**Hand-over after the visit: indoor racing quadcopter**

The customer sells toy-grade racing sets to clubs and families who fly in halls and living rooms. They want a small quadcopter flown by its live forward picture (FPV). They already have the radio, monitor and chargers. Volume is 50,000 a year.

What they need:

- 120 mm class, measured diagonally between propeller shafts.
- Standing ready to fly, it fits a case pocket 180 mm square and 55 mm high.
- At most 75 g with battery.
- Runs from one 3.7 V lithium cell. Hovers for 0.11 h (6.6 minutes) on a charge, drawing no more than 18 W.
- At full throttle and 3.7 V it lifts at least 1.3 times its own weight.
- The battery's plug must fit their chargers: two pins, 2 mm pitch, Molex 51005 pattern.
- Control on 2.4 GHz. Picture on 5.8 GHz, 40 channels, 25 mW at most.
- Flown level into a flat wall from any side, it must not touch with a propeller first. Standing on a flat floor, no propeller may touch the floor.
- Battery change without tools. Motors wear out, so an owner must be able to change one with a small screwdriver and no soldering iron.
- The pilot's friends must be able to tell front from back, and see a light from behind.

Dry indoor use, with daily bumps against walls and furniture.

Cost aim: 28 dollars at the factory gate, without radio, monitor and charger. They will compare us on this figure, so every extra piece has to earn its place.

## Design

**What the numbers ask for**

At 120 mm across the diagonal the shafts stand 84.9 mm apart, each 42.4 mm from both centrelines. The 180 mm square leaves 47.6 mm beyond each shaft for blade, gap and protection. I aim for 68 g, so each rotor carries 17 g in hover.

Hovering for 0.11 h at 18 W takes 1.98 Wh. A 650 mAh cell holds 2.4 Wh, so that uses 82 % of it. A 500 mAh cell holds 1.85 Wh and falls short. A 1,000 mAh cell, scaled from the 15.2 g of the smaller one, adds 8 g and takes the craft to 76 g, over the limit. So it is 650 mAh, 25 mm wide and 8.5 mm thick.

**Propellers below the arms**

With motors upright, the guards sit at blade height above the arms and the legs reach down below them: up to eight pieces. With the motors hung shaft-down, one piece per corner does both jobs. The cost aim decides for the second layout.

From the floor up, the spinner's tip is at 4.2 mm, the blades' plane at 8.3 mm and the motor's front face at 11.7 mm. The body narrows at nose and tail, so that its shell overlaps the propeller discs by less than 3 mm in plan.

**Motor and propeller**

Brushless motors last longer, but four of them need 24 power switches; four brushed motors need four. Cost decides again: coreless brushed motors, 8.5 x 20 mm, with the propeller straight on the 1 mm shaft.

The propeller is 65 mm with two blades. With an assumed thrust coefficient of 0.06, at 26,000 rpm (433 turns a second):

- Thrust: 0.06 x 1.2 x 433² x 0.065⁴ = 0.24 N, or 25 g.
- Torque, with a power coefficient of 0.03: 0.03 x 1.2 x 433² x 0.065⁵ / 2π = 1.25 mN m.
- Current, at 0.74 mN m an ampere and 0.2 A idle: 1.9 A.

The motor is rated at 1.5 mN m and stalls at 4.7 mN m. Four rotors lift 98 g, 1.45 times the weight. In hover each motor takes 1.4 A at about 2.5 V. Four take 14 W, and with video, controller and supply losses the total is about 17 W.

Lift pushes the propeller further onto its shaft, and the shaft against the motor's thrust face. Two bronze bushes carry the shaft. The diagonals turn in opposite directions, so two hands of propeller are needed. Both are moulded in black for the front and white for the rear, which shows the heading at no extra tooling cost.

**A tub with four sleeves**

Separate arms would add joints and screws, so the frame is one PA6 moulding: a tub with 1 mm walls, four arms and four motor sleeves. Each arm is a 0.9 mm plate with ribs along its edges, deepest at the tub.

A motor drops into its sleeve from above. Four crush ribs grip it with 0.09 mm of squeeze, and it stands on a lip. Windows let air reach the can. A cap with two screws covers the top and stops the motor from riding up.

**Guards that are also legs**

The guard is a closed collar on the sleeve, a stem over the blade tips, and a leg with a curved crossbar and a foot. The crossbar covers 63 degrees. Its ends reach 81.5 mm from the craft's centreline, while the blade tips reach 75.0 mm. A level craft therefore meets a flat wall with 6.5 mm in hand, even square-on, which is the worst direction. Between blade tip and leg there are 5 mm.

The collar needs no screw: a key points it outward and one barb snaps over a bridge in the sleeve. PA6 suits the snap because it stretches before it breaks.

**Battery below, electronics above**

Above the flight board, the 25 mm cell would need a canopy at least 27 mm wide at that height, and a door for every change. Under the tub's floor it slides in from the rear into a tray. It stops against a wall on the frame, and a foam pad squeezed from 4 to 2.6 mm holds it. There is 0.9 mm above the cell for swelling.

The flight board lies over the middle of the tub. Camera and video transmitter stand in grooved posts in the nose. Stacked upright above each other they would need 29 + 12 + 14.5 + 1 = 56.5 mm, over the height limit, so they stand one behind the other. The canopy then peaks at 49.2 mm. Vents in the floor lie under both modules.

**Wires and current**

Each motor's two leads run down a ridge in the cap, through the flange, into a clip under the arm and up through the floor to a plug on the board. These plugs are rated 3 A; a motor takes 2.3 A on a full cell. The board limits a blocked motor to 3 A after 20 ms and stops all four after 0.5 s.

The battery plug is the switch. Keys stop it at the socket's mouth if it is reversed. The socket hangs on two leads at the tail, pinched in a fork on the tail lens, so plugging in pushes on the fork and not on the solder joints. The 2.4 GHz antenna is a 31 mm wire that rises from the board and runs aft under the roof.

**Making 50,000**

At this volume moulds pay for themselves, and snaps, clips and bosses come free with the shape.

- Frame, caps, guards and tray: PA6, injection moulded. The frame's sleeve windows are shut off by pins from above and its keyways by blades from below, so the sleeves need no slides.
- Canopy: ABS, with one slide for the recess round the lens. Plastic also lets both radios through.
- Tail lens: tinted PC. Propellers: PP.
- Flight board: four-layer FR4, 0.8 mm. Pad: die-cut foam.
- Bought: motors, cell with leads, power pigtail, camera, transmitter, small plugs and 18 thread-forming screws.

One guard tool and one cap tool serve all four corners.

**Putting it together and taking it apart**

Motors go in first, then their leads, caps and cap screws. Tail lens, board, camera and transmitter follow from above. The canopy slides over the lens with its tail raised 5 degrees and swings down on two dowels. Two long screws at the rear hold tray and canopy together; one more holds the canopy and two the tray. Guards, propellers and battery come last.

To change a motor, the owner pulls off the propeller and guard, undoes two cap screws and three canopy screws, and unplugs the lead. A guard can only come off after its propeller.

**Check against the brief**

The model does not yet have the changes called for below: it still has the charging plug as its only battery plug, with nothing to hold it clear when idle, and the legs closer in, with the weaker stems, legs and arms.

- 120 mm class: met.
- Case pocket: met, 163 x 163 x 49 mm, and 177 mm square once the legs stand further out.
- Mass: not shown yet. The budget is 68 g against 75 g; motors, battery, camera and transmitter take 40 g of it. The flight plug and the stronger guards and arms come on top, and their mass has still to be worked out.
- 0.11 h at 18 W: about 17 W by calculation at 68 g. By the same sums about 3 g more brings it to 18 W. The flight plug and the stronger guards and arms must stay within that, and it is to be tested in flight with them.
- Lift: 1.45 times the weight at 3.7 V by calculation at 68 g, but only 1.31 at 75 g, against the 1.3 asked for. Added mass must be kept down for this too, and the thrust is to be tested on a stand.
- Charger plug: the fit is met, safe flight through it is not. It carries 4.5 A in hover and over 9 A at full throttle on a full cell, both more than its maker rates it for. It could overheat and burn, so it must serve for charging only: before release, flight needs a second, keyed plug and socket rated for 15 A, as the board lets four motors draw 12 A. They add some cost and mass, their heating must be tested, and the idle charging plug must be held clear of the rear propellers. The pair's type, its place at the tail, the run of its leads and the idle plug's holder have still to be worked out.
- Radio bands, channels and power: met by the chosen video transmitter (5.8 GHz, 40 channels, 25 mW) and the 2.4 GHz receiver on the flight board.
- Wall: met for first touch, with 6.5 mm. The slim stems are a trade for mass: I estimate that a knock of about 4 N bends a leg into its propeller. Over the 5 mm gap that takes up 4 x 0.005 / 2 = 0.01 J, which 68 g brings at about 0.5 m/s, so daily bumps are not met. At 2 m/s, my guess for such a bump, it brings 0.14 J: 54 N over 5 mm, but 23 N over 12 mm. Before release, the legs must stand 7 mm further out, and stems, legs and arms must be made stiff and strong enough for 23 N; with the flight plug's, their added mass must keep hover within 18 W. Longer stems alone would only be softer, so the sections of all three and the collar's hold on its sleeve have still to be worked out for that force, and then tested.
- Floor: met at rest, with 4.2 mm under the spinners. In a hard landing the stems and arms flex and the spinners touch. That stays open: the stiffer stems, legs and arms must be worked out for landings as well, and drop-tested.
- Battery change without tools: met. Motor change with a screwdriver: met, five screws.
- Front and back: met by the propeller colours. The tail light's brightness is to be tested.
- Transmitter heat: about 45 K over the air is my estimate with a good draught through the vents, and far more in still air. The board therefore keeps it in its low-power pit mode until the motors are armed. To be tested in both states, against a temperature limit that its maker has yet to give.
- Cost: not costed. Parts, moulding and assembly must be priced against the 28 dollars before release, flight plug included. Brushed motors, guards that serve as legs, the one-piece frame, shared screws and shared tools serve it.

design.py (build123d, millimetres) builds the pieces and their assembly, and ends with product, the parts list, where each made piece names the folder of its shop programs. Its other words: bodies: what moves as one, the first standing still; joins: how the copies of a body hold; joints: a tree, each at 0 in the pose drawn; holds_by: the pair that keeps a setting, or hand, or load; flexible: thin and springy; stops: copies that meet at the end of a range; cables: drawn only; order: each copy with the way it comes from, and how far; show: about six seconds of the product at work; comes_out: pulls right out; slack: loose by nature, but captive; yearly: how many are made in a year; spec: the ratings, loads, sizes and flows of such a product; turn: leaves its place by turning; drives: what moves each axis; tools: tool points with their payload; balances: it walks, flies, swims or balances. Part 1 of 2:

FILE: design.py
"""Indoor FPV racing quadcopter, 120 mm, with four inverted coreless motors. The nose points to -y, the left side to +x."""
import functools
import math

from build123d import *


DIAGONAL = 120
POD = DIAGONAL / 2 / math.sqrt(2)
DRAFT = 1
BORE_DRAFT = 0.6
LEAD_IN = 0.3
INSIDE_R = 0.4
FOAM_T, FOAM_FITTED = 4, 2.6  # soft EVA, squeezed 35 %

# Thread-forming screws: size, pilot, clearance
SCREW, PILOT, CLEAR = 1.4, 1.1, 1.6
CAP_SCREW, CAP_PILOT, CAP_CLEAR = 1.2, 0.95, 1.35
BOSS_D = 3.1
DOWEL_D, DOWEL_HOLE, DOWEL_H, DOWEL_POST_D = 1.0, 1.2, 1.2, 2

# Motor: coreless 8520 with a 1 mm shaft. Its own z runs along the shaft, from the can's front face.
MOTOR_D, MOTOR_L = 8.5, 20
MOTOR_Z = 11.7
SHAFT_D, SHAFT_OUT = 1, 5
NOSE_D, NOSE_H = 3, 0.5
CAN_WALL = 0.4
TUBE_D, TUBE_L = 2.4, 14.5  # bearing tube
BUSH_D, BUSH_L = 1.9, 1.8
MAGNET_D, MAGNET_L = 6.3, 13
COIL_BORE, COIL_D, COIL_L = 6.6, 7.4, 14.6
COMMUTATOR_D, COMMUTATOR_L = 1.6, 2
END_CAP_L, END_CAP_SUNK = 3, 0.4

# Frame: the tub
WALL = 1
TUB = [(6.5, -40.6), (11, -32.5), (17, 7), (17, 23), (10.5, 34.5)]
TUB_Z, DECK_Z = 25.2, 31
FLOOR_Z = 28  # underside of the floor; it leaves the cell 0.9 to swell
FLOOR_TOP = FLOOR_Z + WALL
NOSE_TAB = (5.2, 3.3, 1.9)  # half widths at foot and top, height
NOSE_VENT, NOSE_VENT_Y = (10, 6.2), (-34.4, -26.8)  # in the floor, under camera and transmitter
# Frame: an arm, along its diagonal from the shaft; y is across, negative toward the craft's waist
FLANGE = [(-8.5, 11.2), (4, 9.3), (9.5, 2.6), (9.5, -2.6), (3.5, -9), (-8.5, -9)]
ARM_ROOT = [(-46, -2.1), (-33, 15.9)]
ARM_RIB, RIM_W = 1.5, 1.1
RIB_RISE = [(-1, -39), (1, -29)]  # side, and where that side's rib reaches the deck
RIB_START = -8.5
PLATE_Z, PLATE_TOP = 24.8, 25.7
RIM_Z, RIM_TIP_Z, RIM_TOP, RIM_BREAK = 23.4, 24, 26.1, 0.22
CLIP_AT, CLIP_L, CLIP_GAP, CLIP_H = -15, 4, 1.25, 1.2  # clip under the arm that pinches the two leads
# Frame: a motor sleeve
SLEEVE_D, SLEEVE_Z = 10.1, 11
SLEEVE_BORE = MOTOR_D + 0.06
GRIP_D, GRIP_L, GRIP_W = MOTOR_D - 0.09, 8.5, 0.7  # a crush rib on each of the four staves grips the can
WINDOW_ANGLE, WINDOW_Z = 42, 12.2
KEY_SLOT_W, WIRE_WAY = 3.2, 7.25  # the way through the flange passes a motor's plug
BRIDGE_Z, CATCH_Z = 19.7, 21.7  # a bridge across the keyway; its top is the ledge for the guard's barb
EAR_Y = 6.3
# Frame: what stands in the tub
BOARD_HOLES = [(x, y) for y in (-4.5, 13.5) for x in (9, -9)]
BOARD_DOWELS = [(11.7, 13.5), (-11.7, -4.5)]
POST_Y, POST_D, POST_TOP, WELL_D = -19.8, 4.9, 43, 3.3
COLUMN = (15.35, 11.6)
TRAY_BOSS, TRAY_BOSS_Z, TRAY_BOSS_TOP = (10.2, -17.5), 19.6, 30.9
SIDE_DOWEL = (COLUMN[0], 15.4)  # upward for the canopy, downward for the tray
TOWER_TOP, TOWER_RIB, TOWER_TIGHT = 41, 1.2, 0.06
LENS_BOSS_Y, LENS_DOWEL_Y = 30, 27.8
FRONT_RISER, REAR_RISER = (6, -21.5), (14.5, 20)
RISER_HOLE, RISER_SHIFT = (4.6, 3.4), 0.5  # a motor's plug passes flat or endwise; the hole lies a little toward the board

# Motor cap
CAP_D, CAP_TOP, DOME_R = 10.2, 37, 4.3
CAP_BORE, CAP_WALL, CAP_PLAY = MOTOR_D + 0.36, 0.67, 0.15
RIDGE_OUT, RIDGE_W, RIDGE_TOP = 7.2, 3.7, 34.2
EAR_D, EAR_H = 2.8, 2.7
CAP_KEY_T, CAP_KEY_PLAY = 0.62, 0.1
VENT_W, VENT_Z, VENT_IN = 2.6, 29, 3.55

# Guard
COLLAR_D, COLLAR_Z, COLLAR_TOP = 12.4, 17.6, 23.3
STEM_TOP = [(5.6, 22.1), (20, 18.6), (31, 16.4), (39.5, 15.6), (40.2, 4.4)]
STEM_UNDER = [(5.6, 17.7), (9, 17.7), (31, 14.5), (37.2, 13.8), (37.9, 4.4)]
STEM_W, KNEE_R = 2.5, 4.5
BAR_R, BAR_Z, BAR_T, BAR_SPAN = 39.2, 4.4, 2, 63
WEB_R = 2.6
FOOT = (2.5, 3.4)
ROOT_BLEND = [(5, 2.9), (8.4, 1)]  # half of its plan, from the collar to the stem
# The collar bears on a saddle behind the stem and on two pads (direction, width in degrees). Between them it is relieved, and bows as a spring
COLLAR_SEATS, COLLAR_TIGHT, COLLAR_RELIEF = [(0, 84), (144, 12), (-144, 12)], 0.04, 0.35
BARB, BARB_W, BARB_Z, BARB_SLOPE, KEY_W = 0.32, 1.3, CATCH_Z + 0.1, 55, KEY_SLOT_W - 0.2

# Propeller, 65 mm. Its own z = 0 is the blades' plane. Stations: radius, leading edge, trailing edge, blade angle, thickness.
PROP_Z = 8.3
HUB_D, HUB_TOP, SPINNER_TIP = 4.3, 1.7, -4.1
PROP_BORE, PROP_BORE_L = SHAFT_D - 0.03, 3.5  # pushed on the plain shaft; its lift presses it further on
BLADE = [(1.2, 1.2, -1.2, 22, 1.3), (4, 2.2, -1.6, 22, 1.1), (8, 4.1, -2.6, 19, 1), (13, 4.8, -3.2, 15, 0.95), (19, 4.3, -3.2, 11, 0.9),
         (25, 3.2, -2.9, 8.5, 0.8), (29.5, 1.8, -2.5, 7, 0.75), (32.5, -0.2, -1.8, 6.5, 0.7)]
BLADE_EDGE = 0.45
PROP_ANGLE = {"front left": -46, "front right": 17, "rear left": 46, "rear right": 125}

# Canopy. Rows: y, half width at the deck, height of the crown, radius of the roof's edges.
HOOD = [(-46.4, 6.3, 49.1, 2), (-44, 8.7, 49.2, 3), (-40.5, 10.3, 49.2, 3.5), (-35, 11.2, 48.9, 3.3)]
BACK = [HOOD[-1], (-31, 11.2, 48.7, 1.7), (0, 10.1, 46.8, 1.7), (32.5, 8.9, 44, 1.7), (35.5, 8.7, 43.2, 1.7)]
TAIL_Y = TUB[-1][1]
SIDE_LEAN, CROWN = 2, 0.7
FACE, FACE_LEAN, FACE_R = [(9.3, -41.5), (10.3, -33)], 6, 3.2  # the wall round the lens, set back under the hood
HOOD_FOOT, HOOD_SLANT = (-34.6, 33.8), 39  # the hood's edge leans forward from here
HOOD_ARCH = [(8.9, 37), (8.4, 42.5), (6.4, 46), (4.2, 47.9)]
FIN = [(10.4, -34.6), (14.2, -32.8), (17.1, 6.6), (9, 6.6)]
FIN_ROOT, FIN_RISE, FIN_DROOP = (11, -33.5, 33.8), 4.5, 18
SKIRT = [(10.4, -34.6), (14.1, -32.8), (14.1, -31.6), (11.5, -30.6), (14.4, -10), (9, -10)]
SHOULDER = [(8, -0.4), (17, 6.4), (17, 23), (8.4, 34.3)]
SHOULDER_TOP = 35.9
TAB_PEAK, TAB_FALL, TAB_DROOP = (10, 1.5, 40), 9.5, 21
TAIL_NOTCH_W, TAIL_NOTCH_TOP = 11, 42.5
BROW, BROW_OUT = (7, 4.4, 3.9), 0.3  # the lip round the nose's notch: half widths at foot and top, height
LENS_OPENING, LENS_OPENING_DROP = (10.6, 11), 0.2
CANOPY_SLIDE, CANOPY_TILT = 4.5, 5  # it is slid over the lens with its tail raised, then swung down on its dowels

# Camera and video transmitter
LENS_D, LENS_Y, LENS_Z, LENS_L = 9.9, -44.4, 40.8, 5.8
GLASS_D = 3.6
CAMERA_Y, MODULE_W, MODULE_H, MODULE_T = -32, 13, 12, 1
HOLDER_W, HOLDER_L, BARREL_D = 9.6, 4.5, 8  # M8 x 0.5 lens thread
VTX_Y, VTX_Z, VTX_W, VTX_H, VTX_T = -27.2, 37, 16, 14.5, 0.8  # it stands free in the air over a vent
SHIELD, SHIELD_UP = (7, 1.4, 7), 2.5

# Flight board
BOARD = [(11, -14), (11, -8), (13.3, -6.4), (13.3, 16), (10, 17.5), (10, 23.5), (8.5, 25)]
BOARD_Z, BOARD_T = 32.6, 0.8
BOARD_TOP = BOARD_Z + BOARD_T
BOARD_HOLE_D = 1.7
POWER_PADS, POWER_HOLE = {"red": (-1.9, 20.6), "black": (1.9, 20.6)}, 1.4
ANTENNA_PAD, ANTENNA_HOLE = (7.5, -1.4), 0.6
ANTENNA_RUN = [(6.5, -1.4, 44), (5.5, 19.9, 42.7)]  # up from the pad, then aft under the roof
# Molex Pico-EZmate, 1.2 mm pitch, 3 A: place, and the turn of a socket whose wires leave toward -y
SOCKETS = {"front left": (FRONT_RISER[0], -10.6, 0), "front right": (-FRONT_RISER[0], -10.6, 0),
           "rear left": (6.6, REAR_RISER[1], 90), "rear right": (-6.6, REAR_RISER[1], -90), "video": (0, -10.6, 0)}
SOCKET_SIDE, SOCKET_FRONT, SOCKET_BACK, SOCKET_H, SOCKET_FLOOR = 0.6, -2.5, 2, 1.4, 0.25
PLUG_SIDE, PLUG_BACK, PLUG_PITCH, CONTACT_D = 0.9, 1.4, 1.2, 0.4

# Battery, 852540, and its tray
CELL_T, CELL_W, CELL_L, CELL_END = 8.5, 25, 36, 5.5
CELL_Y, CELL_Z = -12, 18.6
TRAY_Z, TRAY_WALL, TRAY_IN = 17.8, 0.8, CELL_W / 2 + 0.5
TRAY_FRONT, TRAY_REAR, TRAY_RAKE = -21, 20.5, 4
TRAY_FLOOR_Y, TRAY_RIB = -8.5, 0.8
TRAY_RAMP, TRAY_FLARE = (2.2, 0.55), (6, 0.35)  # the mouth's lead-in on floor and walls: length, depth
SIDE_RIB_Y, SIDE_RIB_Z, SIDE_RIB_OUT = 13.7, 19.4, 1.6
TRAY_VENT, TRAY_VENT_Y = (17, 7.5), (0, 12)
TRAY_TONGUE = [(4.3, -13), (7, TRAY_FLOOR_Y)]
STOP_W, STOP_Z, STOP_GUSSET = 16, 23.5, 4  # the wall under the frame's floor that the cell stops on
PAD_W, PAD_L, PAD_R, PAD_Y = 14, 20, 6, 9.5  # its round end lets the cell's nose slip under
PAD_SEAT = CELL_Z + CELL_T + FOAM_FITTED

# Tail light lens: side view of its top, and half of its plan
TAIL_TOP = [(25.3, 34.6), (34.7, 34.6), (41, 33.1), (48.8, 32.5)]
TAIL_PLAN = [(9, 34.7), (11.4, 48.8)]
TAIL_Z, TAIL_WALL, TAIL_RAKE, TONGUE_W = 28.8, 1.1, 1.3, 9.8
TAIL_RIB_X, TAIL_RIB = 3.6, 1.1  # a side-view LED on the board's rear edge shines into each rib
FORK_X, FORK_GAP, FORK_T, FORK_TOP = (-3, -0.45), 1.25, 1.2, 41.9  # behind the power socket

# Power connector, Molex 51005 / 51006 at 2 mm pitch. Socket and plug hang on their leads in one upright plane, at LEAD_HEADING from +x.
POWER_PITCH, LEAD_D, CORE_D, CRIMP_L, LEAD_HEADING = 2, 1.6, 1, 2.5, 58
POWER_PLUG, PLUG_REBATE, KEY_BACK = (9, 2.8, 4.1), (6.2, 0.8, 0.8), 0.8
POWER_SOCKET, SOCKET_NECK, SOCKET_DEPTH = (10.6, 4.4, 6.9), 3, 6
SOCKET_AT, SOCKET_DROOP = (3.3, 35.9, 40.1), 9
PLUG_AT, PLUG_RISE = (23.9, 41.6), 28
# The battery's leads: x at the cell; then, in that plane, the way out, the way aside, height and slope at two places of the run and at the bight
CELL_TERMINALS, TERMINAL_Z = {"black": 3.6, "red": 1.2}, 21
BATTERY_LEADS = {"black": [(3.5, 0, 19.6, 6), (17, 0, 24, 19), (31.2, 0, 32.6, 90)], "red": [(3, 2, 21.2, 3), (17, 2, 23.8, 16), (30.1, 1.6, 33.6, 90)]}

# Thin wires
WIRE_D, WIRE_BEND = 0.7, 2.2
WIRE_UNDER_Z, WIRE_BOARD_Z = 24.3, BOARD_TOP + 0.8

# Rotors: signs of x and y, and the way each turns seen from above (1: anticlockwise)
ROTORS = {"front left": (1, -1, -1), "front right": (-1, -1, 1), "rear left": (1, 1, 1), "rear right": (-1, 1, -1)}
ON_BASE = (Align.CENTER, Align.CENTER, Align.MIN)


def tan(degrees):
    return math.tan(math.radians(degrees))


def both_sides(half):
    """A whole outline from its left half."""
    return [*half, *((-x, y) for x, y in reversed(half))]


def pair(x, y):
    return [(x, y), (-x, y)]


def inset(points, by):
    """The polygon with each side moved inward."""
    turn = math.copysign(1, sum(a[0] * b[1] - a[1] * b[0] for a, b in zip(points, points[1:] + points[:1])))
    moved = []
    for before, corner, after in zip(points[-1:] + points[:-1], points, points[1:] + points[:1]):
        u, v = (Vector(corner) - Vector(before)).normalized(), (Vector(after) - Vector(corner)).normalized()
        shift = Vector(-u.Y - v.Y, u.X + v.X) * (turn * by / (1 + u.dot(v)))
        moved.append((corner[0] + shift.X, corner[1] + shift.Y))
    return moved


def outline(points, plane=Plane.XY, radius=0):
    with BuildSketch(plane) as sketch:
        Polygon(*points, align=None)
        if radius:
            fillet(sketch.vertices(), radius)
    return sketch.sketch


def drafted(points, start, end, draft=DRAFT, plane=Plane.XY):
    """A polygon extruded from start to end along the plane's normal; it narrows by the draft, or widens if that is negative."""
    with BuildPart() as prism:
        loft([outline(points, plane.offset(start)), outline(inset(points, abs(end - start) * tan(draft)), plane.offset(end))], ruled=True)
    return prism.part


def pocket(points, mouth, floor):
    """The room of a drafted pocket, with rounded corners and a rounded floor."""
    with BuildPart() as room:
        add(drafted(points, floor, mouth, -DRAFT))
        fillet([e for e in room.edges() if abs(e.center().Z - mouth) > INSIDE_R], INSIDE_R)
    return room.part


def oblong(x0, x1, y0, y1):
    return [(x0, y0), (x1, y0), (x1, y1), (x0, y1)]


def pin(d, start, end, draft=BORE_DRAFT):
    """A round boss or core pin on the z axis, d across at start, narrowing toward end."""
    tip = d / 2 - abs(end - start) * tan(draft)
    return turned([(0, start), (d / 2, start), (tip, end), (0, end)])


def turned(profile):
    with BuildPart() as solid:
        revolve(outline(profile, Plane.XZ), Axis.Z)
    return solid.part


def pilot_hole(d, start, end):
    """A cored hole with a lead-in at its mouth."""
    way = math.copysign(1, end - start)
    return turned([(0, start), (d / 2 + LEAD_IN / 2, start), (d / 2, start + way * LEAD_IN), (d / 2, end), (0, end)])


def dowel(z):
    """A locating pin that stands on z, with a lead-in."""
    r, top = DOWEL_D / 2, z + DOWEL_H
    return turned([(0, z), (r, z), (r, top - LEAD_IN), (r - 0.2, top), (0, top)])


def across(profile, half, plane=Plane.YZ):
    """A side view extruded to both sides."""
    with BuildPart() as slab:
        extrude(outline(profile, plane), half, both=True)
    return slab.part


def pod_place(name, z=0):
    """On that rotor's axis, with x pointing outward along the arm."""
    sx, sy, _ = ROTORS[name]
    return Location((sx * POD, sy * POD, z), (0, 0, math.degrees(math.atan2(sy, sx))))


def on_all_arms(shape):
    """A feature of the rear left arm, mirrored to all four."""
    rear = [moved := pod_place("rear left") * shape, moved.mirror(Plane.YZ)]
    return [*rear, *(s.mirror(Plane.XZ) for s in rear)]


def sleeve_radius(z):
    return SLEEVE_D / 2 - (PLATE_TOP - z) * tan(BORE_DRAFT)


# ---------------------------------------------------------------- frame

@functools.cache
def sleeve_room():
    """The motor's seat with its three windows, the slot over the guard's ledge, and the way for the leads and their plug."""
    top = PLATE_TOP + 0.3
    mouth = SLEEVE_BORE / 2 + (PLATE_TOP - MOTOR_Z) * tan(BORE_DRAFT)
    way = oblong(-WIRE_WAY, -MOTOR_D / 4, -KEY_SLOT_W / 2, KEY_SLOT_W / 2)
    slot = drafted(way, CATCH_Z, top, -0.5)
    wire_way = slot.split(Plane.XY.offset(PLATE_Z))
    with BuildPart() as room:
        with Locations(*(Rot(0, 0, angle) for angle in (0, 180, -90))):
            add(drafted(both_sides([(y * tan(WINDOW_ANGLE / 2), y) for y in (MOTOR_D / 4, SLEEVE_D)]), WINDOW_Z, top, -BORE_DRAFT))
        add(slot)
        add(pin(SLEEVE_D + 0.04, top, SLEEVE_Z), mode=Mode.INTERSECT)
        add(turned([(0, SLEEVE_Z), (NOSE_D / 2 + 0.2, SLEEVE_Z), (NOSE_D / 2 + 0.2, MOTOR_Z), (SLEEVE_BORE / 2, MOTOR_Z),
                    (mouth, PLATE_TOP - 2 * LEAD_IN), (mouth + LEAD_IN / 2, PLATE_TOP), (mouth + LEAD_IN / 2, top), (0, top)]))
        add([wire_way, drafted(way, PLATE_TOP - LEAD_IN, top, -30)])
        with PolarLocations(0, 4, 45):
            add(across([(GRIP_D / 2, MOTOR_Z), (GRIP_D / 2, MOTOR_Z + GRIP_L), (mouth, MOTOR_Z + GRIP_L + 1.2), (mouth, MOTOR_Z)], GRIP_W / 2, Plane.XZ), mode=Mode.SUBTRACT)
    return room.part


def clip_jaw():
    """One side of the clip under an arm, with a lead-in for the leads."""
    with BuildPart() as jaw:
        add(drafted(oblong(CLIP_AT - CLIP_L / 2, CLIP_AT + CLIP_L / 2, CLIP_GAP / 2, CLIP_GAP / 2 + 0.9), PLATE_Z, PLATE_Z - CLIP_H))
        chamfer(jaw.edges().group_by(Axis.Z)[0].sort_by(Axis.Y)[0], LEAD_IN)
    return jaw.part


def make_arm():
    plan = [*FLANGE, *ARM_ROOT]
    rib, rim = inset(plan, ARM_RIB), inset(plan, RIM_W)
    channel = [rib[0], *rim[1:5], (-EAR_D, rim[4][1]), *rib[5:]]
    far = ARM_ROOT[0][0] - 2
    with BuildPart() as arm:
        add(drafted(plan, PLATE_TOP, DECK_Z))
        add(drafted(plan, PLATE_TOP, RIM_Z))
        add(pocket(channel, DECK_Z, PLATE_TOP), mode=Mode.SUBTRACT)
        add(pocket(channel, RIM_Z, PLATE_Z), mode=Mode.SUBTRACT)
        # the edge ribs rise to the deck above the plate, and run out into the plate below it
        for side, root in RIB_RISE:
            above = [(root, DECK_Z), (RIB_START, RIM_TOP), (12, RIM_TOP), (12, DECK_Z + 1), (root, DECK_Z + 1)]
            below = [(far, PLATE_Z), (root, PLATE_Z), (RIB_START, RIM_Z), (12, RIM_TIP_Z + 0.1), (12, RIM_Z - 1), (far, RIM_Z - 1)]
            for profile in (above, below):
                extrude(outline(profile, Plane.XZ), 20, dir=(0, side, 0), mode=Mode.SUBTRACT)
        for (x0, y0), (x1, y1) in zip(FLANGE, FLANGE[1:]):  # the rim's edge is broken
            along = Vector(x1 - x0, y1 - y0).normalized()
            with BuildSketch(Plane((x0, y0, RIM_TOP), x_dir=along.cross(Vector(0, 0, 1)), z_dir=along)):
                Rectangle(2 * RIM_BREAK, 2 * RIM_BREAK, rotation=45)
            extrude(amount=math.dist((x0, y0), (x1, y1)), mode=Mode.SUBTRACT)
        # sleeve, and four ribs that the guard's collar stops on
        add(pin(SLEEVE_D, PLATE_TOP, SLEEVE_Z))
        fillet(arm.edges().group_by(Axis.Z)[0], 0.8)
        with PolarLocations(0, 4, 45):
            add(drafted(oblong(MOTOR_D / 2, 7.6, -0.4, 0.4), PLATE_Z, COLLAR_TOP))
        add(sleeve_room(), mode=Mode.SUBTRACT)
        add(drafted(oblong(-SLEEVE_D, 0.5 - MOTOR_D / 2, -KEY_SLOT_W / 2, KEY_SLOT_W / 2), BRIDGE_Z, SLEEVE_Z, -BORE_DRAFT), mode=Mode.SUBTRACT)  # keyway
        with Locations((0, EAR_Y), (0, -EAR_Y)):
            add(pin(CAP_CLEAR, PLATE_TOP, PLATE_Z, 0), mode=Mode.SUBTRACT)
        add([jaw := clip_jaw(), jaw.mirror(Plane.XZ)])
    return arm.part


def pad_plan(margin):
    return inset(oblong(-PAD_W / 2, PAD_W / 2, PAD_Y - PAD_L / 2, PAD_Y + PAD_L / 2), -margin)


@functools.cache
def battery_room():
    """The hollow under the tub's floor, open to the rear, and the seat of the foam pad."""
    with BuildPart() as room:
        add(pocket(inset(both_sides(TUB), WALL + 0.05), RIM_Z, FLOOR_Z))
        add(pocket(oblong(-TRAY_IN - 0.15, TRAY_IN + 0.15, 0, TAIL_Y + 3), RIM_Z, FLOOR_Z))
        add(pocket(pad_plan(0.2), RIM_Z, PAD_SEAT))
    return room.part


@functools.cache
def frame_bores():
    """What is cored from below: the well of the canopy's screw, the holes for the tray's screws, and the openings for the motor leads."""
    (front_x, front_y), (rear_x, rear_y) = FRONT_RISER, REAR_RISER
    wide, long = RISER_HOLE
    hole = oblong(-wide / 2, wide / 2, -long / 2, long / 2)
    with BuildPart() as bores:
        with Locations(*pair(front_x, front_y + RISER_SHIFT), *(Location((x, y), 90) for x, y in pair(rear_x - RISER_SHIFT, rear_y))):
            add(drafted(hole, FLOOR_Z, FLOOR_TOP + INSIDE_R))
            add(drafted(hole, FLOOR_Z + 0.4, FLOOR_Z - INSIDE_R, -22))  # lead-in
        with Locations((0, POST_Y)):
            add(pin(WELL_D, PLATE_Z, POST_TOP - WALL))
            add(pin(CLEAR, POST_TOP - WALL, POST_TOP, 0))
        with Locations(*pair(*TRAY_BOSS)):
            add(pilot_hole(PILOT, PLATE_Z, TRAY_BOSS_TOP - 0.8))
        with Locations(*pair(*COLUMN)):
            add(pin(CLEAR + 0.1, PLATE_Z, DECK_Z))
    return bores.part


def module_tower(wide, front, thick, low):
    """The left one of two grooved posts that a module's board slides down. A pair of crush ribs in the groove grips it."""
    x, back = wide / 2, front + thick
    groove = oblong(x - 2, x + 0.15, front - 0.12, back + 0.12)
    with BuildPart() as tower:
        add(drafted(oblong(x - 1, x + 1.2, front - TOWER_RIB, back + TOWER_RIB), FLOOR_TOP, TOWER_TOP, BORE_DRAFT))
        add(drafted(groove, low, TOWER_TOP, -BORE_DRAFT), mode=Mode.SUBTRACT)
        add(drafted(groove, TOWER_TOP - 0.8, TOWER_TOP, -24), mode=Mode.SUBTRACT)
        with Locations((x - 0.5, 0)):
            for face, way in ((front, -1), (back, 1)):
                crest, root = face - way * TOWER_TIGHT / 2, face + way * 0.3
                add(across([(crest, low), (crest, TOWER_TOP - 2), (root, TOWER_TOP - 1), (root, low)], 0.25))
    return tower.part


def battery_stop():
    y = CELL_Y - WALL
    with BuildPart() as gusset:
        add(across([(y + 0.2, FLOOR_Z), (y + 0.2, STOP_Z), (y - 0.3, STOP_Z), (y - STOP_GUSSET, FLOOR_Z)], WALL))
        add(drafted(oblong(-0.4, 0.4, y - 2 * STOP_GUSSET, CELL_Y), FLOOR_Z, STOP_Z, BORE_DRAFT), mode=Mode.INTERSECT)
    with BuildPart() as stop:
        add(drafted(oblong(-STOP_W / 2, STOP_W / 2, y, CELL_Y), FLOOR_Z, STOP_Z, BORE_DRAFT))
        with GridLocations(STOP_W / 4, 0, 4, 1):
            add(gusset.part)
    return stop.part


@functools.cache
def make_frame():
    tub = both_sides(TUB)
    nose, (foot, top, high) = TUB[0][1], NOSE_TAB
    with BuildPart() as frame:
        add(drafted(tub, PLATE_TOP, DECK_Z))
        add(drafted(tub, PLATE_TOP, TUB_Z))
        add(on_all_arms(make_arm()))
        add(pocket(inset(tub, WALL + 0.1), DECK_Z + 1, FLOOR_TOP), mode=Mode.SUBTRACT)
        add(drafted(pad_plan(0.2 + WALL), FLOOR_TOP, PAD_SEAT + WALL))
        add(battery_room(), mode=Mode.SUBTRACT)
        add(battery_stop())
        # the tab that fills the notch in the canopy's nose
        extrude(outline(both_sides([(foot, DECK_Z), (top, DECK_Z + high)]), Plane.XZ.offset(-nose - 0.1)), WALL - 0.1, dir=(0, 1, 0))
        # bosses and dowels of the flight board
        with Locations(*BOARD_HOLES):
            add(pin(BOSS_D, FLOOR_TOP, BOARD_Z))
            add(pilot_hole(PILOT, BOARD_Z, FLOOR_TOP - 0.2), mode=Mode.SUBTRACT)
        with Locations(*BOARD_DOWELS):
            add(pin(1.7, FLOOR_TOP, BOARD_Z))
            add(dowel(BOARD_Z))
        for (x, y), (hole_x, _) in zip(BOARD_DOWELS, (BOARD_HOLES[2], BOARD_HOLES[1])):
            add(drafted(oblong(*sorted((x, (x + hole_x) / 2 - math.copysign(0.3, x))), y - 0.5, y + 0.5), FLOOR_TOP, BOARD_Z - 0.5, BORE_DRAFT))
        # the tail lens's boss and dowel, and the lug that stands between its ribs
        lens_seat, lug = TAIL_TOP[0][1] - TAIL_WALL, TAIL_RIB_X - TAIL_RIB / 2 - 0.05
        with Locations((0, LENS_DOWEL_Y)):
            add(pin(DOWEL_POST_D, FLOOR_TOP, lens_seat))
            add(dowel(lens_seat))
        with Locations((0, LENS_BOSS_Y)):
            add(pin(BOSS_D, FLOOR_TOP, lens_seat))
            add(pilot_hole(PILOT, lens_seat, FLOOR_TOP + 0.5), mode=Mode.SUBTRACT)
        extrude(outline(both_sides([(lug, DECK_Z), (lug, DECK_Z + 0.6), (lug - 0.4, DECK_Z + DOWEL_H)]), Plane.XZ.offset(0.15 - TAIL_Y)), WALL - 0.15, dir=(0, -1, 0))
        # the towers of camera and transmitter, and the vents under them
        for tower in (module_tower(MODULE_W, CAMERA_Y, MODULE_T, LENS_Z - MODULE_H / 2), module_tower(VTX_W, VTX_Y, VTX_T, VTX_Z - VTX_H / 2)):
            add([tower, tower.mirror(Plane.YZ)])
        with BuildSketch(Plane.XY.offset(FLOOR_Z)):
            with Locations(*((0, y) for y in NOSE_VENT_Y)):
                RectangleRounded(*NOSE_VENT, 1.5)
        extrude(amount=WALL, taper=-DRAFT, mode=Mode.SUBTRACT)
        # the canopy's post, and the columns, bosses and dowels of canopy and tray
        with Locations((0, POST_Y)):
            add(pin(POST_D, FLOOR_TOP, POST_TOP))
        with Locations(*pair(*COLUMN)):
            add(pin(BOSS_D, FLOOR_TOP, DECK_Z))
            add(pin(BOSS_D, FLOOR_Z, PLATE_Z))
        with Locations(*pair(*TRAY_BOSS)):
            add(pin(BOSS_D, FLOOR_TOP, TRAY_BOSS_TOP))
            add(pin(BOSS_D, FLOOR_Z, PLATE_Z))
        with Locations(*pair(*SIDE_DOWEL)):
            add([pin(DOWEL_POST_D, FLOOR_TOP, DECK_Z), dowel(DECK_Z)])
            add([pin(DOWEL_POST_D, FLOOR_Z, PLATE_Z), pin(DOWEL_D, PLATE_Z, PLATE_Z - WALL, 5)])
        add(frame_bores(), mode=Mode.SUBTRACT)
    return frame.part


# ---------------------------------------------------------------- motor cap

def dome(d, top, radius):
    with BuildPart() as solid:
        add(pin(d, PLATE_TOP, top, DRAFT))
        fillet(solid.edges().group_by(Axis.Z)[-1], radius)
    return solid.part


@functools.cache
def cap_room():
    """The can's upper end, and the channel that the leads run down."""
    with BuildPart() as room:
        add(dome(CAP_BORE, CAP_TOP - CAP_WALL, DOME_R - CAP_WALL))
        add(turned([(0, PLATE_TOP), (CAP_BORE / 2 + 0.15, PLATE_TOP), (CAP_BORE / 2 - 0.1, PLATE_TOP + 2 * LEAD_IN), (0, PLATE_TOP + 2 * LEAD_IN)]))
        add(pocket(oblong(CAP_WALL - RIDGE_OUT + 0.14, 0, CAP_WALL - RIDGE_W / 2 + 0.14, RIDGE_W / 2 - CAP_WALL - 0.14), PLATE_TOP, RIDGE_TOP - CAP_WALL + 0.05))
    return room.part


@functools.cache
def make_motor_cap():
    with BuildPart() as ridge:
        add(drafted(oblong(-RIDGE_OUT, 0, -RIDGE_W / 2, RIDGE_W / 2), PLATE_TOP, RIDGE_TOP))
        fillet([e for e in ridge.edges() if e.center().Z > PLATE_TOP + 1 and e.center().X < -1], 0.9)
    with BuildPart() as cap:
        add(dome(CAP_D, CAP_TOP, DOME_R))
        add(ridge.part)
        with BuildSketch(Plane.XY.offset(PLATE_TOP)):
            SlotCenterToCenter(2 * EAR_Y, EAR_D, rotation=90)
        extrude(amount=EAR_H, taper=DRAFT)
        add(cap_room(), mode=Mode.SUBTRACT)
        # a key under the ridge closes the plug's way in the flange and turns the ears to their screws
        out, half = CAP_KEY_PLAY - WIRE_WAY, KEY_SLOT_W / 2 - CAP_KEY_PLAY
        with BuildSketch(Plane.YZ.offset(out)):
            Polygon(*both_sides([(half, PLATE_TOP), (half, PLATE_Z + LEAD_IN), (half - LEAD_IN, PLATE_Z)]), align=None)
        extrude(amount=CAP_KEY_T, dir=(1, 0, 0))
        # four ribs keep the motor from riding up out of its grip
        with PolarLocations(0, 4, 45):
            add(across([(3.3, MOTOR_Z + MOTOR_L + CAP_PLAY), (4.5, MOTOR_Z + MOTOR_L + CAP_PLAY), (4.5, 33.6), (3.35, 35.4)], 0.4, Plane.XZ))
        with Locations(Rot(0, 0, -90), Rot(0, 0, 0), Rot(0, 0, 90)):
            add(drafted(oblong(VENT_IN + 0.3, CAP_D, -VENT_W / 2, VENT_W / 2), VENT_Z, CAP_TOP, -2.5), mode=Mode.SUBTRACT)
        with Locations((0, EAR_Y), (0, -EAR_Y)):
            add(pilot_hole(CAP_PILOT, PLATE_TOP, PLATE_TOP + EAR_H), mode=Mode.SUBTRACT)
    return cap.part


# ---------------------------------------------------------------- guard

def collar_taper(play):
    """The sleeve's taper with that play on its radius, and a lead-in for the seats."""
    low, high = (sleeve_radius(z) + play for z in (COLLAR_Z, COLLAR_TOP))
    mouth = max(high, sleeve_radius(COLLAR_TOP) + LEAD_IN)
    return turned([(0, COLLAR_Z), (low, COLLAR_Z), (high, COLLAR_TOP - 2 * LEAD_IN), (mouth, COLLAR_TOP), (0, COLLAR_TOP)])


def collar_bore():
    """A little tight on its three seats, and free of the sleeve between them."""
    with BuildPart() as bore:
        add(collar_taper(COLLAR_RELIEF))
        for angle, wide in COLLAR_SEATS:
            with Locations(Rot(0, 0, angle - 90)):
                add(drafted(both_sides([(y * tan(wide / 2), y) for y in (MOTOR_D / 4, COLLAR_D)]), COLLAR_Z, COLLAR_TOP, BORE_DRAFT), mode=Mode.SUBTRACT)
        add(collar_taper(-COLLAR_TIGHT / 2))
    return bore.part


def barb_relief():
    """The shallow channel that runs up the collar to the barb's crest, and parts the key in two."""
    r = sleeve_radius(BARB_Z)
    return drafted(oblong(-r - COLLAR_RELIEF - 0.04, 1.5 - r, 0.03 - BARB_W / 2, BARB_W / 2 - 0.03), BARB_Z + BARB * tan(BARB_SLOPE), COLLAR_Z, -0.5)


def barb():
    """It runs free up the keyway. On the bridge it draws the collar oval, with 10 N and 2 % of strain; a pull of 20 to 30 N takes the guard off again."""
    r, back, crest = sleeve_radius(BARB_Z), COLLAR_RELIEF + 0.15, BARB_Z + BARB * tan(BARB_SLOPE)
    return across([(-r - back, BARB_Z - back * tan(BARB_SLOPE)), (BARB - r, crest), (BARB - r, crest + 0.25), (-r - 0.1, COLLAR_TOP), (-r - back, COLLAR_TOP)], BARB_W / 2, Plane.XZ)


def root_blend():
    """The stem widens into the collar, under a sloping face."""
    (near, wide), (far, narrow) = ROOT_BLEND
    with BuildPart() as blend:
        add(drafted([(near, -wide), (far, -narrow), (far, narrow), (near, wide)], STEM_UNDER[0][1], COLLAR_TOP))
        split(bisect_by=Plane((COLLAR_D / 2 - 0.2, 0, COLLAR_TOP - 0.1), z_dir=(1, 0, 1)), keep=Keep.BOTTOM)
    return blend.part


@functools.cache
def make_guard():
    with BuildPart() as stem:
        with BuildSketch(Plane.XZ):
            with BuildLine():
                over = FilletPolyline(*STEM_TOP, radius=[30, 30, KNEE_R])
                FilletPolyline(*STEM_UNDER, radius=[20, 30, KNEE_R - 1.8])
                Line(STEM_TOP[0], STEM_UNDER[0])
                Line(STEM_TOP[-1], STEM_UNDER[-1])
            make_face()
        extrude(amount=STEM_W, both=True)
        add(drafted(oblong(0, 2 * BAR_R, -STEM_W / 2, STEM_W / 2), BAR_Z, COLLAR_TOP, BORE_DRAFT), mode=Mode.INTERSECT)
        fillet([e for e in stem.edges() if over.distance_to((e.center().X, e.center().Z)) < 0.1 and abs(e.center().Y) > 0.5], 0.9)
    with BuildPart() as web:
        with BuildSketch(Plane.YZ.offset(BAR_R - 2)) as cross:
            with Locations((0, BAR_Z)):
                Rectangle(2 * WEB_R + FOOT[1], BAR_T - 0.4)
                Rectangle(STEM_W - 0.3, 2 * WEB_R + BAR_T)
            fillet(cross.vertices().sort_by_distance((0, BAR_Z))[:4], WEB_R)
        extrude(amount=4)
        add(turned([(BAR_R - 0.85, BAR_Z), (BAR_R - 0.6, BAR_Z - 4), (BAR_R + 0.4, BAR_Z - 4), (BAR_R + 0.85, BAR_Z), (BAR_R + 0.5, BAR_Z + 4), (BAR_R - 0.7, BAR_Z + 4)]), mode=Mode.INTERSECT)
    with BuildPart() as foot:
        with BuildSketch(Plane.XY.offset(BAR_Z)):
            with Locations((BAR_R - 0.15, 0)):
                RectangleRounded(*FOOT, 0.9)
        extrude(amount=-BAR_Z, taper=2)
        fillet(foot.edges().group_by(Axis.Z)[0], 0.5)
    with BuildPart() as guard:
        with BuildSketch(Plane.XZ.rotated((0, 0, -BAR_SPAN / 2))):
            with Locations((BAR_R, BAR_Z)):
                RectangleRounded(BAR_T, BAR_T, 0.8)
        revolve(axis=Axis.Z, revolution_arc=BAR_SPAN)
        add([stem.part, web.part, foot.part])
        add(pin(COLLAR_D, COLLAR_Z, COLLAR_TOP, DRAFT))
        add(root_blend())
        add(collar_bore(), mode=Mode.SUBTRACT)
        # the key that points the guard along its arm, and the barb that keeps it out of the propeller
        add(drafted(oblong(-SLEEVE_D / 2 - COLLAR_RELIEF - 0.1, -MOTOR_D / 2 - 0.25, -KEY_W / 2, KEY_W / 2), COLLAR_Z, BRIDGE_Z - 0.3, 3))
        add(barb_relief(), mode=Mode.SUBTRACT)
        add(barb())
    return guard.part


# ---------------------------------------------------------------- propellers

def blade_section(r, lead, trail, angle, thick):
    """Flat below and cambered above, with the crest toward the leading edge."""
    point = lambda y, up: (y, y * tan(angle) + up - BLADE_EDGE / 2)
    chord = lead - trail
    with BuildSketch(Plane.YZ.offset(r)) as section:
        with BuildLine():
            Polyline(point(lead, BLADE_EDGE), point(lead, 0), point(trail, 0), point(trail, BLADE_EDGE))
            Spline(point(trail, BLADE_EDGE), point(trail + 0.25 * chord, 0.3 * BLADE_EDGE + 0.7 * thick), point(trail + 0.62 * chord, thick),
                   point(trail + 0.88 * chord, 0.35 * BLADE_EDGE + 0.65 * thick), point(lead, BLADE_EDGE))
        make_face()
    return section.sketch


def propeller_bore():
    return pilot_hole(PROP_BORE, HUB_TOP, HUB_TOP - PROP_BORE_L)


@functools.cache
def make_propeller_ccw():
    r = HUB_D / 2
    with BuildPart() as blade:
        loft([blade_section(*station) for station in BLADE])
    with BuildPart() as propeller:
        with BuildSketch(Plane.XZ):
            with BuildLine():
                Polyline((0, SPINNER_TIP), (0, HUB_TOP), (r - 0.8, HUB_TOP))
                RadiusArc((r - 0.8, HUB_TOP), (r, 0.4), 1.8)
                Polyline((r, 0.4), (r, -0.8), (r - 0.05, -1.8))
                RadiusArc((r - 0.05, -1.8), (0.5, SPINNER_TIP), 3.2)
                Line((0.5, SPINNER_TIP), (0, SPINNER_TIP))
            make_face()
        revolve(axis=Axis.Z)
        with PolarLocations(0, 2):
            add(blade.part)
        add(propeller_bore(), mode=Mode.SUBTRACT)
    return propeller.part


@functools.cache
def make_propeller_cw():
    with BuildPart() as propeller:
        add(make_propeller_ccw())
        mirror(about=Plane.XZ, mode=Mode.REPLACE)
    return propeller.part


# ---------------------------------------------------------------- canopy

def roof_section(y, half, crown, radius, wall=0):
    low = DECK_Z - bool(wall)
    half, crown = half - wall, crown - wall
    eave = (half - (crown - CROWN - DECK_Z) * tan(SIDE_LEAN), crown - CROWN)
    foot = half + (DECK_Z - low) * tan(SIDE_LEAN)
    with BuildSketch(Plane.XZ.offset(-y)) as section:
        with BuildLine():
            Polyline((-eave[0], eave[1]), (-foot, low), (foot, low), eave)
            ThreePointArc(eave, (0, crown), (-eave[0], eave[1]))
        make_face()
        fillet(section.vertices().group_by(Axis.Y)[-1], radius - wall)
    return section.sketch


def roof(wall=0):
    with BuildPart() as body:
        loft([roof_section(*row, wall) for row in HOOD])
        loft([roof_section(*row, wall) for row in BACK], ruled=True)
    return body.part


def under_slope(points, at, rise, droop, lower=0, draft=DRAFT):
    """A drafted prism on the deck, under a face that passes through at, rises toward the tail and droops outward."""
    top = Plane((at[0], at[1], at[2] - lower), z_dir=(tan(droop), -tan(rise), 1))
    with BuildPart() as prism:
        add(drafted(points, DECK_Z, TAB_PEAK[2] + 2, draft))
        split(bisect_by=top, keep=Keep.BOTTOM)
    return prism.part


def face_block(wall=0):
    """The rounded block that the wall round the lens belongs to."""
    (x0, y0), (x1, y1) = FACE
    plan = inset(both_sides([(x0, y0 - 1), (x1, y1), (x1 + 2, y1 + 1), (x1 + 2, TAIL_Y)]), wall)
    with BuildPart() as block:
        add(drafted(plan, DECK_Z - 1, HOOD[0][2] + 1, BORE_DRAFT))
        split(bisect_by=Plane((0, y0 + wall, DECK_Z), z_dir=(0, -1, tan(FACE_LEAN))), keep=Keep.BOTTOM)
        fillet([e for e in block.edges() if e.length > 15 and e.center().Y < y1 - 2 and DECK_Z < e.center().Z < HOOD[0][2]], FACE_R - wall)
    return block.part


def brow():
    """The lip that stands out round the notch in the nose."""
    foot, top, high = BROW
    face = lambda less: both_sides([(foot - less, DECK_Z - 1), (foot - less, DECK_Z + 0.6), (top - less / 2, DECK_Z + high - less)])
    with BuildPart() as lip:
        loft([outline(face(0), Plane.XZ.offset(-FACE[0][1] - 0.6)), outline(face(1.1), Plane.XZ.offset(-FACE[0][1] + BROW_OUT))], ruled=True)
    return lip.part


@functools.cache
def hood_recess():
    """What lies under the hood and ahead of the wall round the lens, with the lens's opening."""
    y, z = HOOD_FOOT
    top, front = HOOD[0][2] + 4, HOOD[0][0] - 30
    with BuildPart() as recess:
        add(across([(y, DECK_Z), (y, z), (y - (top - z) * tan(HOOD_SLANT), top), (front, top), (front, DECK_Z)], 16))
        add(drafted(both_sides(HOOD_ARCH), -FACE[0][1] - 4.5, -HOOD[0][0] + 3, -DRAFT, Plane.XZ))
        add([face_block(), brow()], mode=Mode.SUBTRACT)
        with BuildSketch(Plane.XZ.offset(-FACE[0][1] - 3 * WALL)):
            with Locations((0, LENS_Z - LENS_OPENING_DROP)):
                SlotOverall(*reversed(LENS_OPENING), rotation=90)
        extrude(amount=3 * WALL)
    return recess.part


@functools.cache
def canopy_room():
    """The inside, with the windows under the fins and the notches in nose and tail."""
    foot, top, high = NOSE_TAB
    window_y = (SKIRT[-1][1], SHOULDER[1][1] + 0.1)
    shoulder = inset(both_sides(SHOULDER), WALL)
    with BuildPart() as side:
        add(under_slope([(0, -30), (SKIRT[3][0] - WALL, -30), (SKIRT[4][0] - WALL, window_y[0]), (20, window_y[0]), (20, window_y[1]), (0, window_y[1])],
                        FIN_ROOT, FIN_RISE, FIN_DROOP, WALL))
        add(under_slope([(0, shoulder[0][1]), *shoulder[:4], (0, shoulder[3][1])], TAB_PEAK, -TAB_FALL, TAB_DROOP, WALL + 0.1))
    with BuildPart() as room:
        add(roof(WALL))
        add(face_block(WALL), mode=Mode.INTERSECT)
        add([side.part, side.part.mirror(Plane.YZ)])
        add(drafted(shoulder, DECK_Z, SHOULDER_TOP - WALL))
        add(drafted(oblong(-TAIL_NOTCH_W / 2, TAIL_NOTCH_W / 2, TAIL_Y - 2, TAIL_Y + 2), DECK_Z, TAIL_NOTCH_TOP))
        extrude(outline(both_sides([(foot + 0.2, DECK_Z), (top + 0.1, DECK_Z + high + 0.1)]), Plane.XZ.offset(-FACE[0][1] + 0.5)), 2.5, dir=(0, 1, 0))
    return room.part


@functools.cache
def make_canopy():
    with BuildPart() as shoulders:
        add(drafted(both_sides(SHOULDER), DECK_Z, SHOULDER_TOP))
        fillet([e for e in shoulders.edges().group_by(Axis.Z)[-1] if abs(e.center().X) > 1 and e.center().Y > SHOULDER[1][1]], 1.1)
    with BuildPart() as side:
        add(under_slope(FIN, FIN_ROOT, FIN_RISE, FIN_DROOP))
        add(under_slope(oblong(8, 20, FIN[0][1] - 1, FIN[2][1] + 1), FIN_ROOT, FIN_RISE, FIN_DROOP, WALL), mode=Mode.SUBTRACT)
        add(under_slope(SKIRT, FIN_ROOT, FIN_RISE, FIN_DROOP, WALL / 2))
        add(under_slope(inset(SHOULDER, 0.1), TAB_PEAK, -TAB_FALL, TAB_DROOP))
    with BuildPart() as boss:
        with Locations(COLUMN):
            add(pin(BOSS_D - 0.2, SHOULDER_TOP + 1, DECK_Z))
        add(under_slope(SHOULDER, TAB_PEAK, -TAB_FALL, TAB_DROOP, WALL / 2), mode=Mode.INTERSECT)
    with BuildPart() as canopy:
        add(roof())
        split(bisect_by=Plane((0, TAIL_Y, DECK_Z), z_dir=(0, 1, tan(DRAFT))), keep=Keep.BOTTOM)  # an upright tail
        add(hood_recess(), mode=Mode.SUBTRACT)
        add([shoulders.part, side.part, side.part.mirror(Plane.YZ)])
        add(canopy_room(), mode=Mode.SUBTRACT)
        # three screw bosses and the sockets for two dowels
        with Locations((0, POST_Y)):
            add(pin(BOSS_D, POST_TOP + 4.5, POST_TOP))
            add(pilot_hole(PILOT, POST_TOP, POST_TOP + 4), mode=Mode.SUBTRACT)
        add([boss.part, boss.part.mirror(Plane.YZ)])
        with Locations(*pair(*COLUMN)):
            add(pilot_hole(PILOT, DECK_Z, SHOULDER_TOP - WALL - 0.2), mode=Mode.SUBTRACT)
        with Locations(*pair(*SIDE_DOWEL)):
            add(pin(BOSS_D - 0.4, SHOULDER_TOP - 0.7, DECK_Z))
            add(pilot_hole(DOWEL_HOLE, DECK_Z, SHOULDER_TOP - WALL - 0.2), mode=Mode.SUBTRACT)
    return canopy.part


# ---------------------------------------------------------------- battery tray, tail lens, pads

@functools.cache
def tray_room():
    """The cell's channel, with a ramp and flared walls at its mouth."""
    (ramp, drop), (flare, wider), end = TRAY_RAMP, TRAY_FLARE, TRAY_REAR + TRAY_RAKE
    with BuildPart() as room:
        add(drafted(both_sides([(TRAY_IN - 0.05, end - flare), (TRAY_IN + wider, end + 1)]), CELL_Z, PLATE_Z, -DRAFT))
        add(across([(TRAY_REAR - ramp, CELL_Z), (TRAY_REAR, CELL_Z - drop), (end + 1, CELL_Z - drop), (end + 1, CELL_Z)], TRAY_IN - INSIDE_R))
        add(pocket(oblong(-TRAY_IN, TRAY_IN, TRAY_FRONT - 1, TRAY_REAR + TRAY_RAKE + 1), PLATE_Z, CELL_Z))
        add(drafted(oblong(-TRAY_IN, TRAY_IN, TRAY_FRONT - 1, TRAY_FLOOR_Y), CELL_Z, PLATE_Z, -DRAFT))
    return room.part


def tray_rib(start, end, draft):
    """From the left boss to the wall."""
    x, y = TRAY_BOSS
    return drafted(oblong(x + CLEAR / 2 + 0.3, TRAY_IN + 0.3, y - TRAY_RIB / 2, y + TRAY_RIB / 2), start, end, draft)

def side_rib():
    """The tapering rib on the left wall, under the lug."""
    x, top = TRAY_IN + TRAY_WALL, PLATE_Z - TRAY_WALL
    with BuildPart() as rib:
        add(drafted(oblong(x - 0.3, x + 2 * SIDE_RIB_OUT, SIDE_RIB_Y - TRAY_RIB / 2, SIDE_RIB_Y + TRAY_RIB / 2), top, SIDE_RIB_Z, BORE_DRAFT))
        split(bisect_by=Plane((x, 0, SIDE_RIB_Z), z_dir=(top - SIDE_RIB_Z, 0, -SIDE_RIB_OUT)), keep=Keep.BOTTOM)
    return rib.part


@functools.cache
def make_battery_tray():
    half = TRAY_IN + TRAY_WALL
    with BuildPart() as tray:
        add(across([(TRAY_FRONT + 0.15, TRAY_Z), (TRAY_REAR, TRAY_Z), (TRAY_REAR + TRAY_RAKE, PLATE_Z), (TRAY_FRONT, PLATE_Z)], half + 1))
        add(drafted(oblong(-half, half, 2 * TRAY_FRONT, 2 * TRAY_REAR), TRAY_Z, PLATE_Z, -DRAFT), mode=Mode.INTERSECT)
        add(tray_room(), mode=Mode.SUBTRACT)
        # the floor ends short of the walls, in a tongue under the cell's nose
        with BuildSketch(Plane.XY.offset(TRAY_Z)):
            Polygon(*oblong(-TRAY_IN, TRAY_IN, TRAY_FRONT - 1, TRAY_FLOOR_Y), align=None)
            Polygon(*both_sides(TRAY_TONGUE), align=None, mode=Mode.SUBTRACT)
            with Locations(*((0, y) for y in TRAY_VENT_Y)):
                RectangleRounded(*TRAY_VENT, 2)
        extrude(amount=CELL_Z - TRAY_Z, mode=Mode.SUBTRACT)
        # bosses in front and lugs behind
        with Locations(*pair(*TRAY_BOSS)):
            add(pin(BOSS_D + 0.2, TRAY_BOSS_Z, PLATE_Z))
            add(pin(CLEAR + 0.1, PLATE_Z, TRAY_BOSS_Z), mode=Mode.SUBTRACT)
        add([rib := tray_rib(TRAY_BOSS_Z, PLATE_Z, BORE_DRAFT), rib.mirror(Plane.YZ)])
        with BuildSketch(Plane.XY.offset(PLATE_Z)) as lug:
            Polygon(*oblong(half - 0.3, COLUMN[0] + 1.5, COLUMN[1] - 1.8, SIDE_DOWEL[1] + 1.4), align=None)
            fillet(lug.vertices().group_by(Axis.X)[-1], 1.2)
            with Locations(COLUMN):
                Circle(CLEAR / 2, mode=Mode.SUBTRACT)
            with Locations(SIDE_DOWEL):
                Circle(DOWEL_HOLE / 2, mode=Mode.SUBTRACT)
            mirror(about=Plane.YZ)
        extrude(amount=-TRAY_WALL)
        add([rib := side_rib(), rib.mirror(Plane.YZ)])
    return tray.part


def under_tail(lower=0):
    """All that lies under the tail lens's top."""
    top = [(y, z - lower) for y, z in TAIL_TOP]
    with BuildPart() as slab:
        with BuildSketch(Plane.YZ):
            with BuildLine():
                ThreePointArc(*top[1:])
                Polyline(top[3], (top[3][0], TAIL_Z), (top[0][0], TAIL_Z), top[0], top[1])
            make_face()
        extrude(amount=TAIL_PLAN[1][0] + 1, both=True)
    return slab.part


@functools.cache
def tail_room():
    (x0, y0), (x1, y1) = TAIL_PLAN
    with BuildPart() as room:
        add(drafted(both_sides([(x0 - TAIL_WALL, TAIL_TOP[0][0] - 1), (x0 - TAIL_WALL, y0), (x1 - TAIL_WALL + 0.15, y1 + 1)]), TAIL_Z, TAIL_TOP[0][1]))
        add(under_tail(TAIL_WALL), mode=Mode.INTERSECT)
        fillet([e for e in room.edges() if abs(e.center().X) > TONGUE_W / 2 and e.bounding_box().min.Z > TAIL_Z + 1], INSIDE_R)
    return room.part


def tail_rib():
    """It leads an LED's light past the screw, stiffens the tongue and rests on the tub's rear wall."""
    (tip, top), (root, _), (end, end_top) = TAIL_TOP[:3]
    with BuildPart() as rib:
        add(across([(tip, top - 0.5), (tip, DECK_Z), (root + 1, DECK_Z), (end, end_top - TAIL_WALL + 0.1), (root, top - 0.5)], WALL))
        add(drafted(oblong(-TAIL_RIB / 2, TAIL_RIB / 2, tip + 0.15, end + 1), top, DECK_Z, BORE_DRAFT), mode=Mode.INTERSECT)
    return rib.part


def lead_fork():
    """Two prongs that pinch the pigtail's leads; the socket butts on them when the plug goes in."""
    with BuildPart() as fork:
        add(drafted(oblong(*FORK_X, FORK_GAP / 2, FORK_GAP / 2 + FORK_T), TAIL_TOP[0][1] - 0.9, FORK_TOP, BORE_DRAFT))
        chamfer(fork.edges().group_by(Axis.Z)[-1].sort_by(Axis.Y)[0], LEAD_IN)
        mirror(about=Plane.XZ)
    return fork.part


@functools.cache
def make_tail_lens():
    (tip, top), (x0, y0), (x1, y1) = TAIL_TOP[0], *TAIL_PLAN
    with BuildPart() as lens:
        add(drafted(both_sides([(TONGUE_W / 2, tip), (TONGUE_W / 2, y0), *TAIL_PLAN]), TAIL_Z, top))
        add(under_tail(), mode=Mode.INTERSECT)
        add(tail_room(), mode=Mode.SUBTRACT)
        add(across([(y1 - TAIL_RAKE, TAIL_Z), (y1, TAIL_Z), (y1, TAIL_TOP[-1][1] - TAIL_WALL)], x1 + 1), mode=Mode.SUBTRACT)
        with Locations(*pair(TAIL_RIB_X, 0)):
            add(tail_rib())
        with Locations(LEAD_PLANE):
            add(lead_fork())
        with Locations((0, LENS_BOSS_Y)):
            add(pin(CLEAR, top, top - TAIL_WALL, 0), mode=Mode.SUBTRACT)
        with Locations((0, LENS_DOWEL_Y)):
            add(pin(DOWEL_HOLE, top, top - TAIL_WALL, 0), mode=Mode.SUBTRACT)
    return lens.part


def make_battery_pad():
    with BuildPart() as pad:
        with BuildSketch():
            RectangleRounded(PAD_W, PAD_L, PAD_R)
        extrude(amount=FOAM_T)
    return pad.part


def make_flight_board():
    with BuildPart() as board:
        with BuildSketch() as plan:
            Polygon(*both_sides(BOARD), align=None)
            fillet(plan.vertices(), 1)
            for places, d in ((BOARD_HOLES, BOARD_HOLE_D), (BOARD_DOWELS, DOWEL_HOLE), (POWER_PADS.values(), POWER_HOLE), ([ANTENNA_PAD], ANTENNA_HOLE)):
                with Locations(*places):
                    Circle(d / 2, mode=Mode.SUBTRACT)
        extrude(amount=BOARD_T)
    return board.part


# ---------------------------------------------------------------- bought: motor

def ring(bore, d, start, end):
    return turned(oblong(bore / 2, d / 2, start, end))


def make_motor_can():
    with BuildPart() as can:
        add(pin(MOTOR_D, 0, -MOTOR_L, 0))
        fillet(can.edges().group_by(Axis.Z)[-1], 0.4)
        add(pin(MOTOR_D - 2 * CAN_WALL, -CAN_WALL, -MOTOR_L, 0), mode=Mode.SUBTRACT)
        add([pin(NOSE_D, NOSE_H, -CAN_WALL, 0), pin(TUBE_D, 0, -TUBE_L, 0)])
        add(pin(BUSH_D, NOSE_H, -TUBE_L, 0), mode=Mode.SUBTRACT)
    return can.part


def make_motor_magnet():
    return ring(TUBE_D, MAGNET_D, -TUBE_L + 0.3, -TUBE_L + 0.3 + MAGNET_L)


def make_motor_bush():
    return ring(SHAFT_D + 0.04, BUSH_D, 0, BUSH_L)


def make_motor_end_cap():
    """With the thrust face and two wire brushes."""
    back, r = END_CAP_SUNK - MOTOR_L, MOTOR_D / 2 - CAN_WALL
    with BuildPart() as cap:
        add(turned([(0, back), (r, back), (r, back + END_CAP_L), (r - 0.8, back + END_CAP_L), (r - 0.8, back + 1), (0, back + 1)]))
        with Locations((0, 0, back + 2)):
            with PolarLocations(COMMUTATOR_D / 2 + 0.1, 2):
                with Locations((0, 1.3, 0)):
                    Box(0.15, 3.8, 0.7)
    return cap.part


def make_motor_shaft():
    with BuildPart() as shaft:
        add(pin(SHAFT_D, SHAFT_OUT, END_CAP_SUNK - MOTOR_L + 1.05, 0))
        chamfer(shaft.edges().group_by(Axis.Z)[-1], 0.1)
    return shaft.part


def make_motor_winding():
    """The self-supporting coil on its hub, with the commutator."""
    hub = -TUBE_L - 0.1
    with BuildPart() as winding:
        add(ring(COIL_BORE, COIL_D, hub - 1, hub - 1 + COIL_L))
        add(ring(SHAFT_D, COIL_D, hub - 1, hub - 0.3))
        add(ring(SHAFT_D, TUBE_D, hub - 1.6, hub))
        add(ring(SHAFT_D, COMMUTATOR_D, hub - 1.6 - COMMUTATOR_L, hub))
    return winding.part


# ---------------------------------------------------------------- bought: camera and transmitter, along z from the front face of their boards

def module_board(wide, high, thick):
    with BuildPart() as board:
        with BuildSketch() as plan:
            Rectangle(wide, high)
            chamfer(plan.vertices().group_by(Axis.Y)[-1], 1)
        extrude(amount=-thick)
    return board.part


def make_camera_board():
    return module_board(MODULE_W, MODULE_H, MODULE_T)


def make_camera_lens():
    front = CAMERA_Y - LENS_Y
    with BuildPart() as lens:
        add(pin(LENS_D, front, front - LENS_L, 0))
        fillet(lens.edges().group_by(Axis.Z)[-1], 0.5)
        add(pin(BARREL_D, front - LENS_L, 0, 0))
        add(pin(HOLDER_W - 0.4, HOLDER_L, 0, 0))
        Box(HOLDER_W, HOLDER_W, HOLDER_L / 2, align=ON_BASE)
        add(turned([(0, front), (GLASS_D / 2 + 0.3, front), (GLASS_D / 2, front - 0.3), (GLASS_D / 2, front - 1.2), (0, front - 1.2)]), mode=Mode.SUBTRACT)
    return lens.part


def make_camera_glass():
    front = CAMERA_Y - LENS_Y
    with BuildPart() as glass:
        with BuildSketch(Plane.XZ):
            with BuildLine():
                Polyline((0, front - 0.05), (0, front - 1.2), (GLASS_D / 2, front - 1.2), (GLASS_D / 2, front - 0.45))
                TangentArc((0, front - 0.05), (GLASS_D / 2, front - 0.45), tangent=(1, 0))
            make_face()
        revolve(axis=Axis.Z)
    return glass.part


def make_transmitter_board():
    return module_board(VTX_W, VTX_H, VTX_T)


def make_transmitter_shield():
    with BuildPart() as shield:
        with Locations((0, SHIELD_UP, -VTX_T - SHIELD[1])):
            Box(SHIELD[0], SHIELD[2], SHIELD[1], align=ON_BASE)
        fillet(shield.edges().filter_by(Axis.Z), 0.4)
    return shield.part


# ---------------------------------------------------------------- bought: connectors, battery, screws

def plug_half_width(ways):
    return (ways - 1) * PLUG_PITCH / 2 + PLUG_SIDE


def small_socket(ways):
    half = plug_half_width(ways)
    with BuildPart() as socket:
        extrude(outline(oblong(-half - SOCKET_SIDE, half + SOCKET_SIDE, SOCKET_FRONT, SOCKET_BACK)), SOCKET_H)
        add(drafted(oblong(-half - 0.03, half + 0.03, SOCKET_FRONT - 1, PLUG_BACK + 0.03), SOCKET_FLOOR, SOCKET_H, -3), mode=Mode.SUBTRACT)
        with GridLocations(PLUG_PITCH, 0, ways, 1):
            add(pin(CONTACT_D, SOCKET_FLOOR, SOCKET_H - 0.2, 0))
    return socket.part


def small_plug(ways):
    half = plug_half_width(ways)
    with BuildPart() as plug:
        with BuildSketch(Plane.XY.offset(SOCKET_FLOOR)) as plan:
            Polygon(*oblong(-half, half, SOCKET_FRONT, PLUG_BACK), align=None)
            chamfer(plan.vertices().group_by(Axis.Y)[-1], 0.4)
        extrude(amount=SOCKET_H - 0.1)
        with GridLocations(PLUG_PITCH, 0, ways, 1):
            add(pin(CONTACT_D - 0.02, SOCKET_FLOOR, SOCKET_H - 0.1, 0), mode=Mode.SUBTRACT)
    return plug.part


def make_board_socket():
    return small_socket(2)
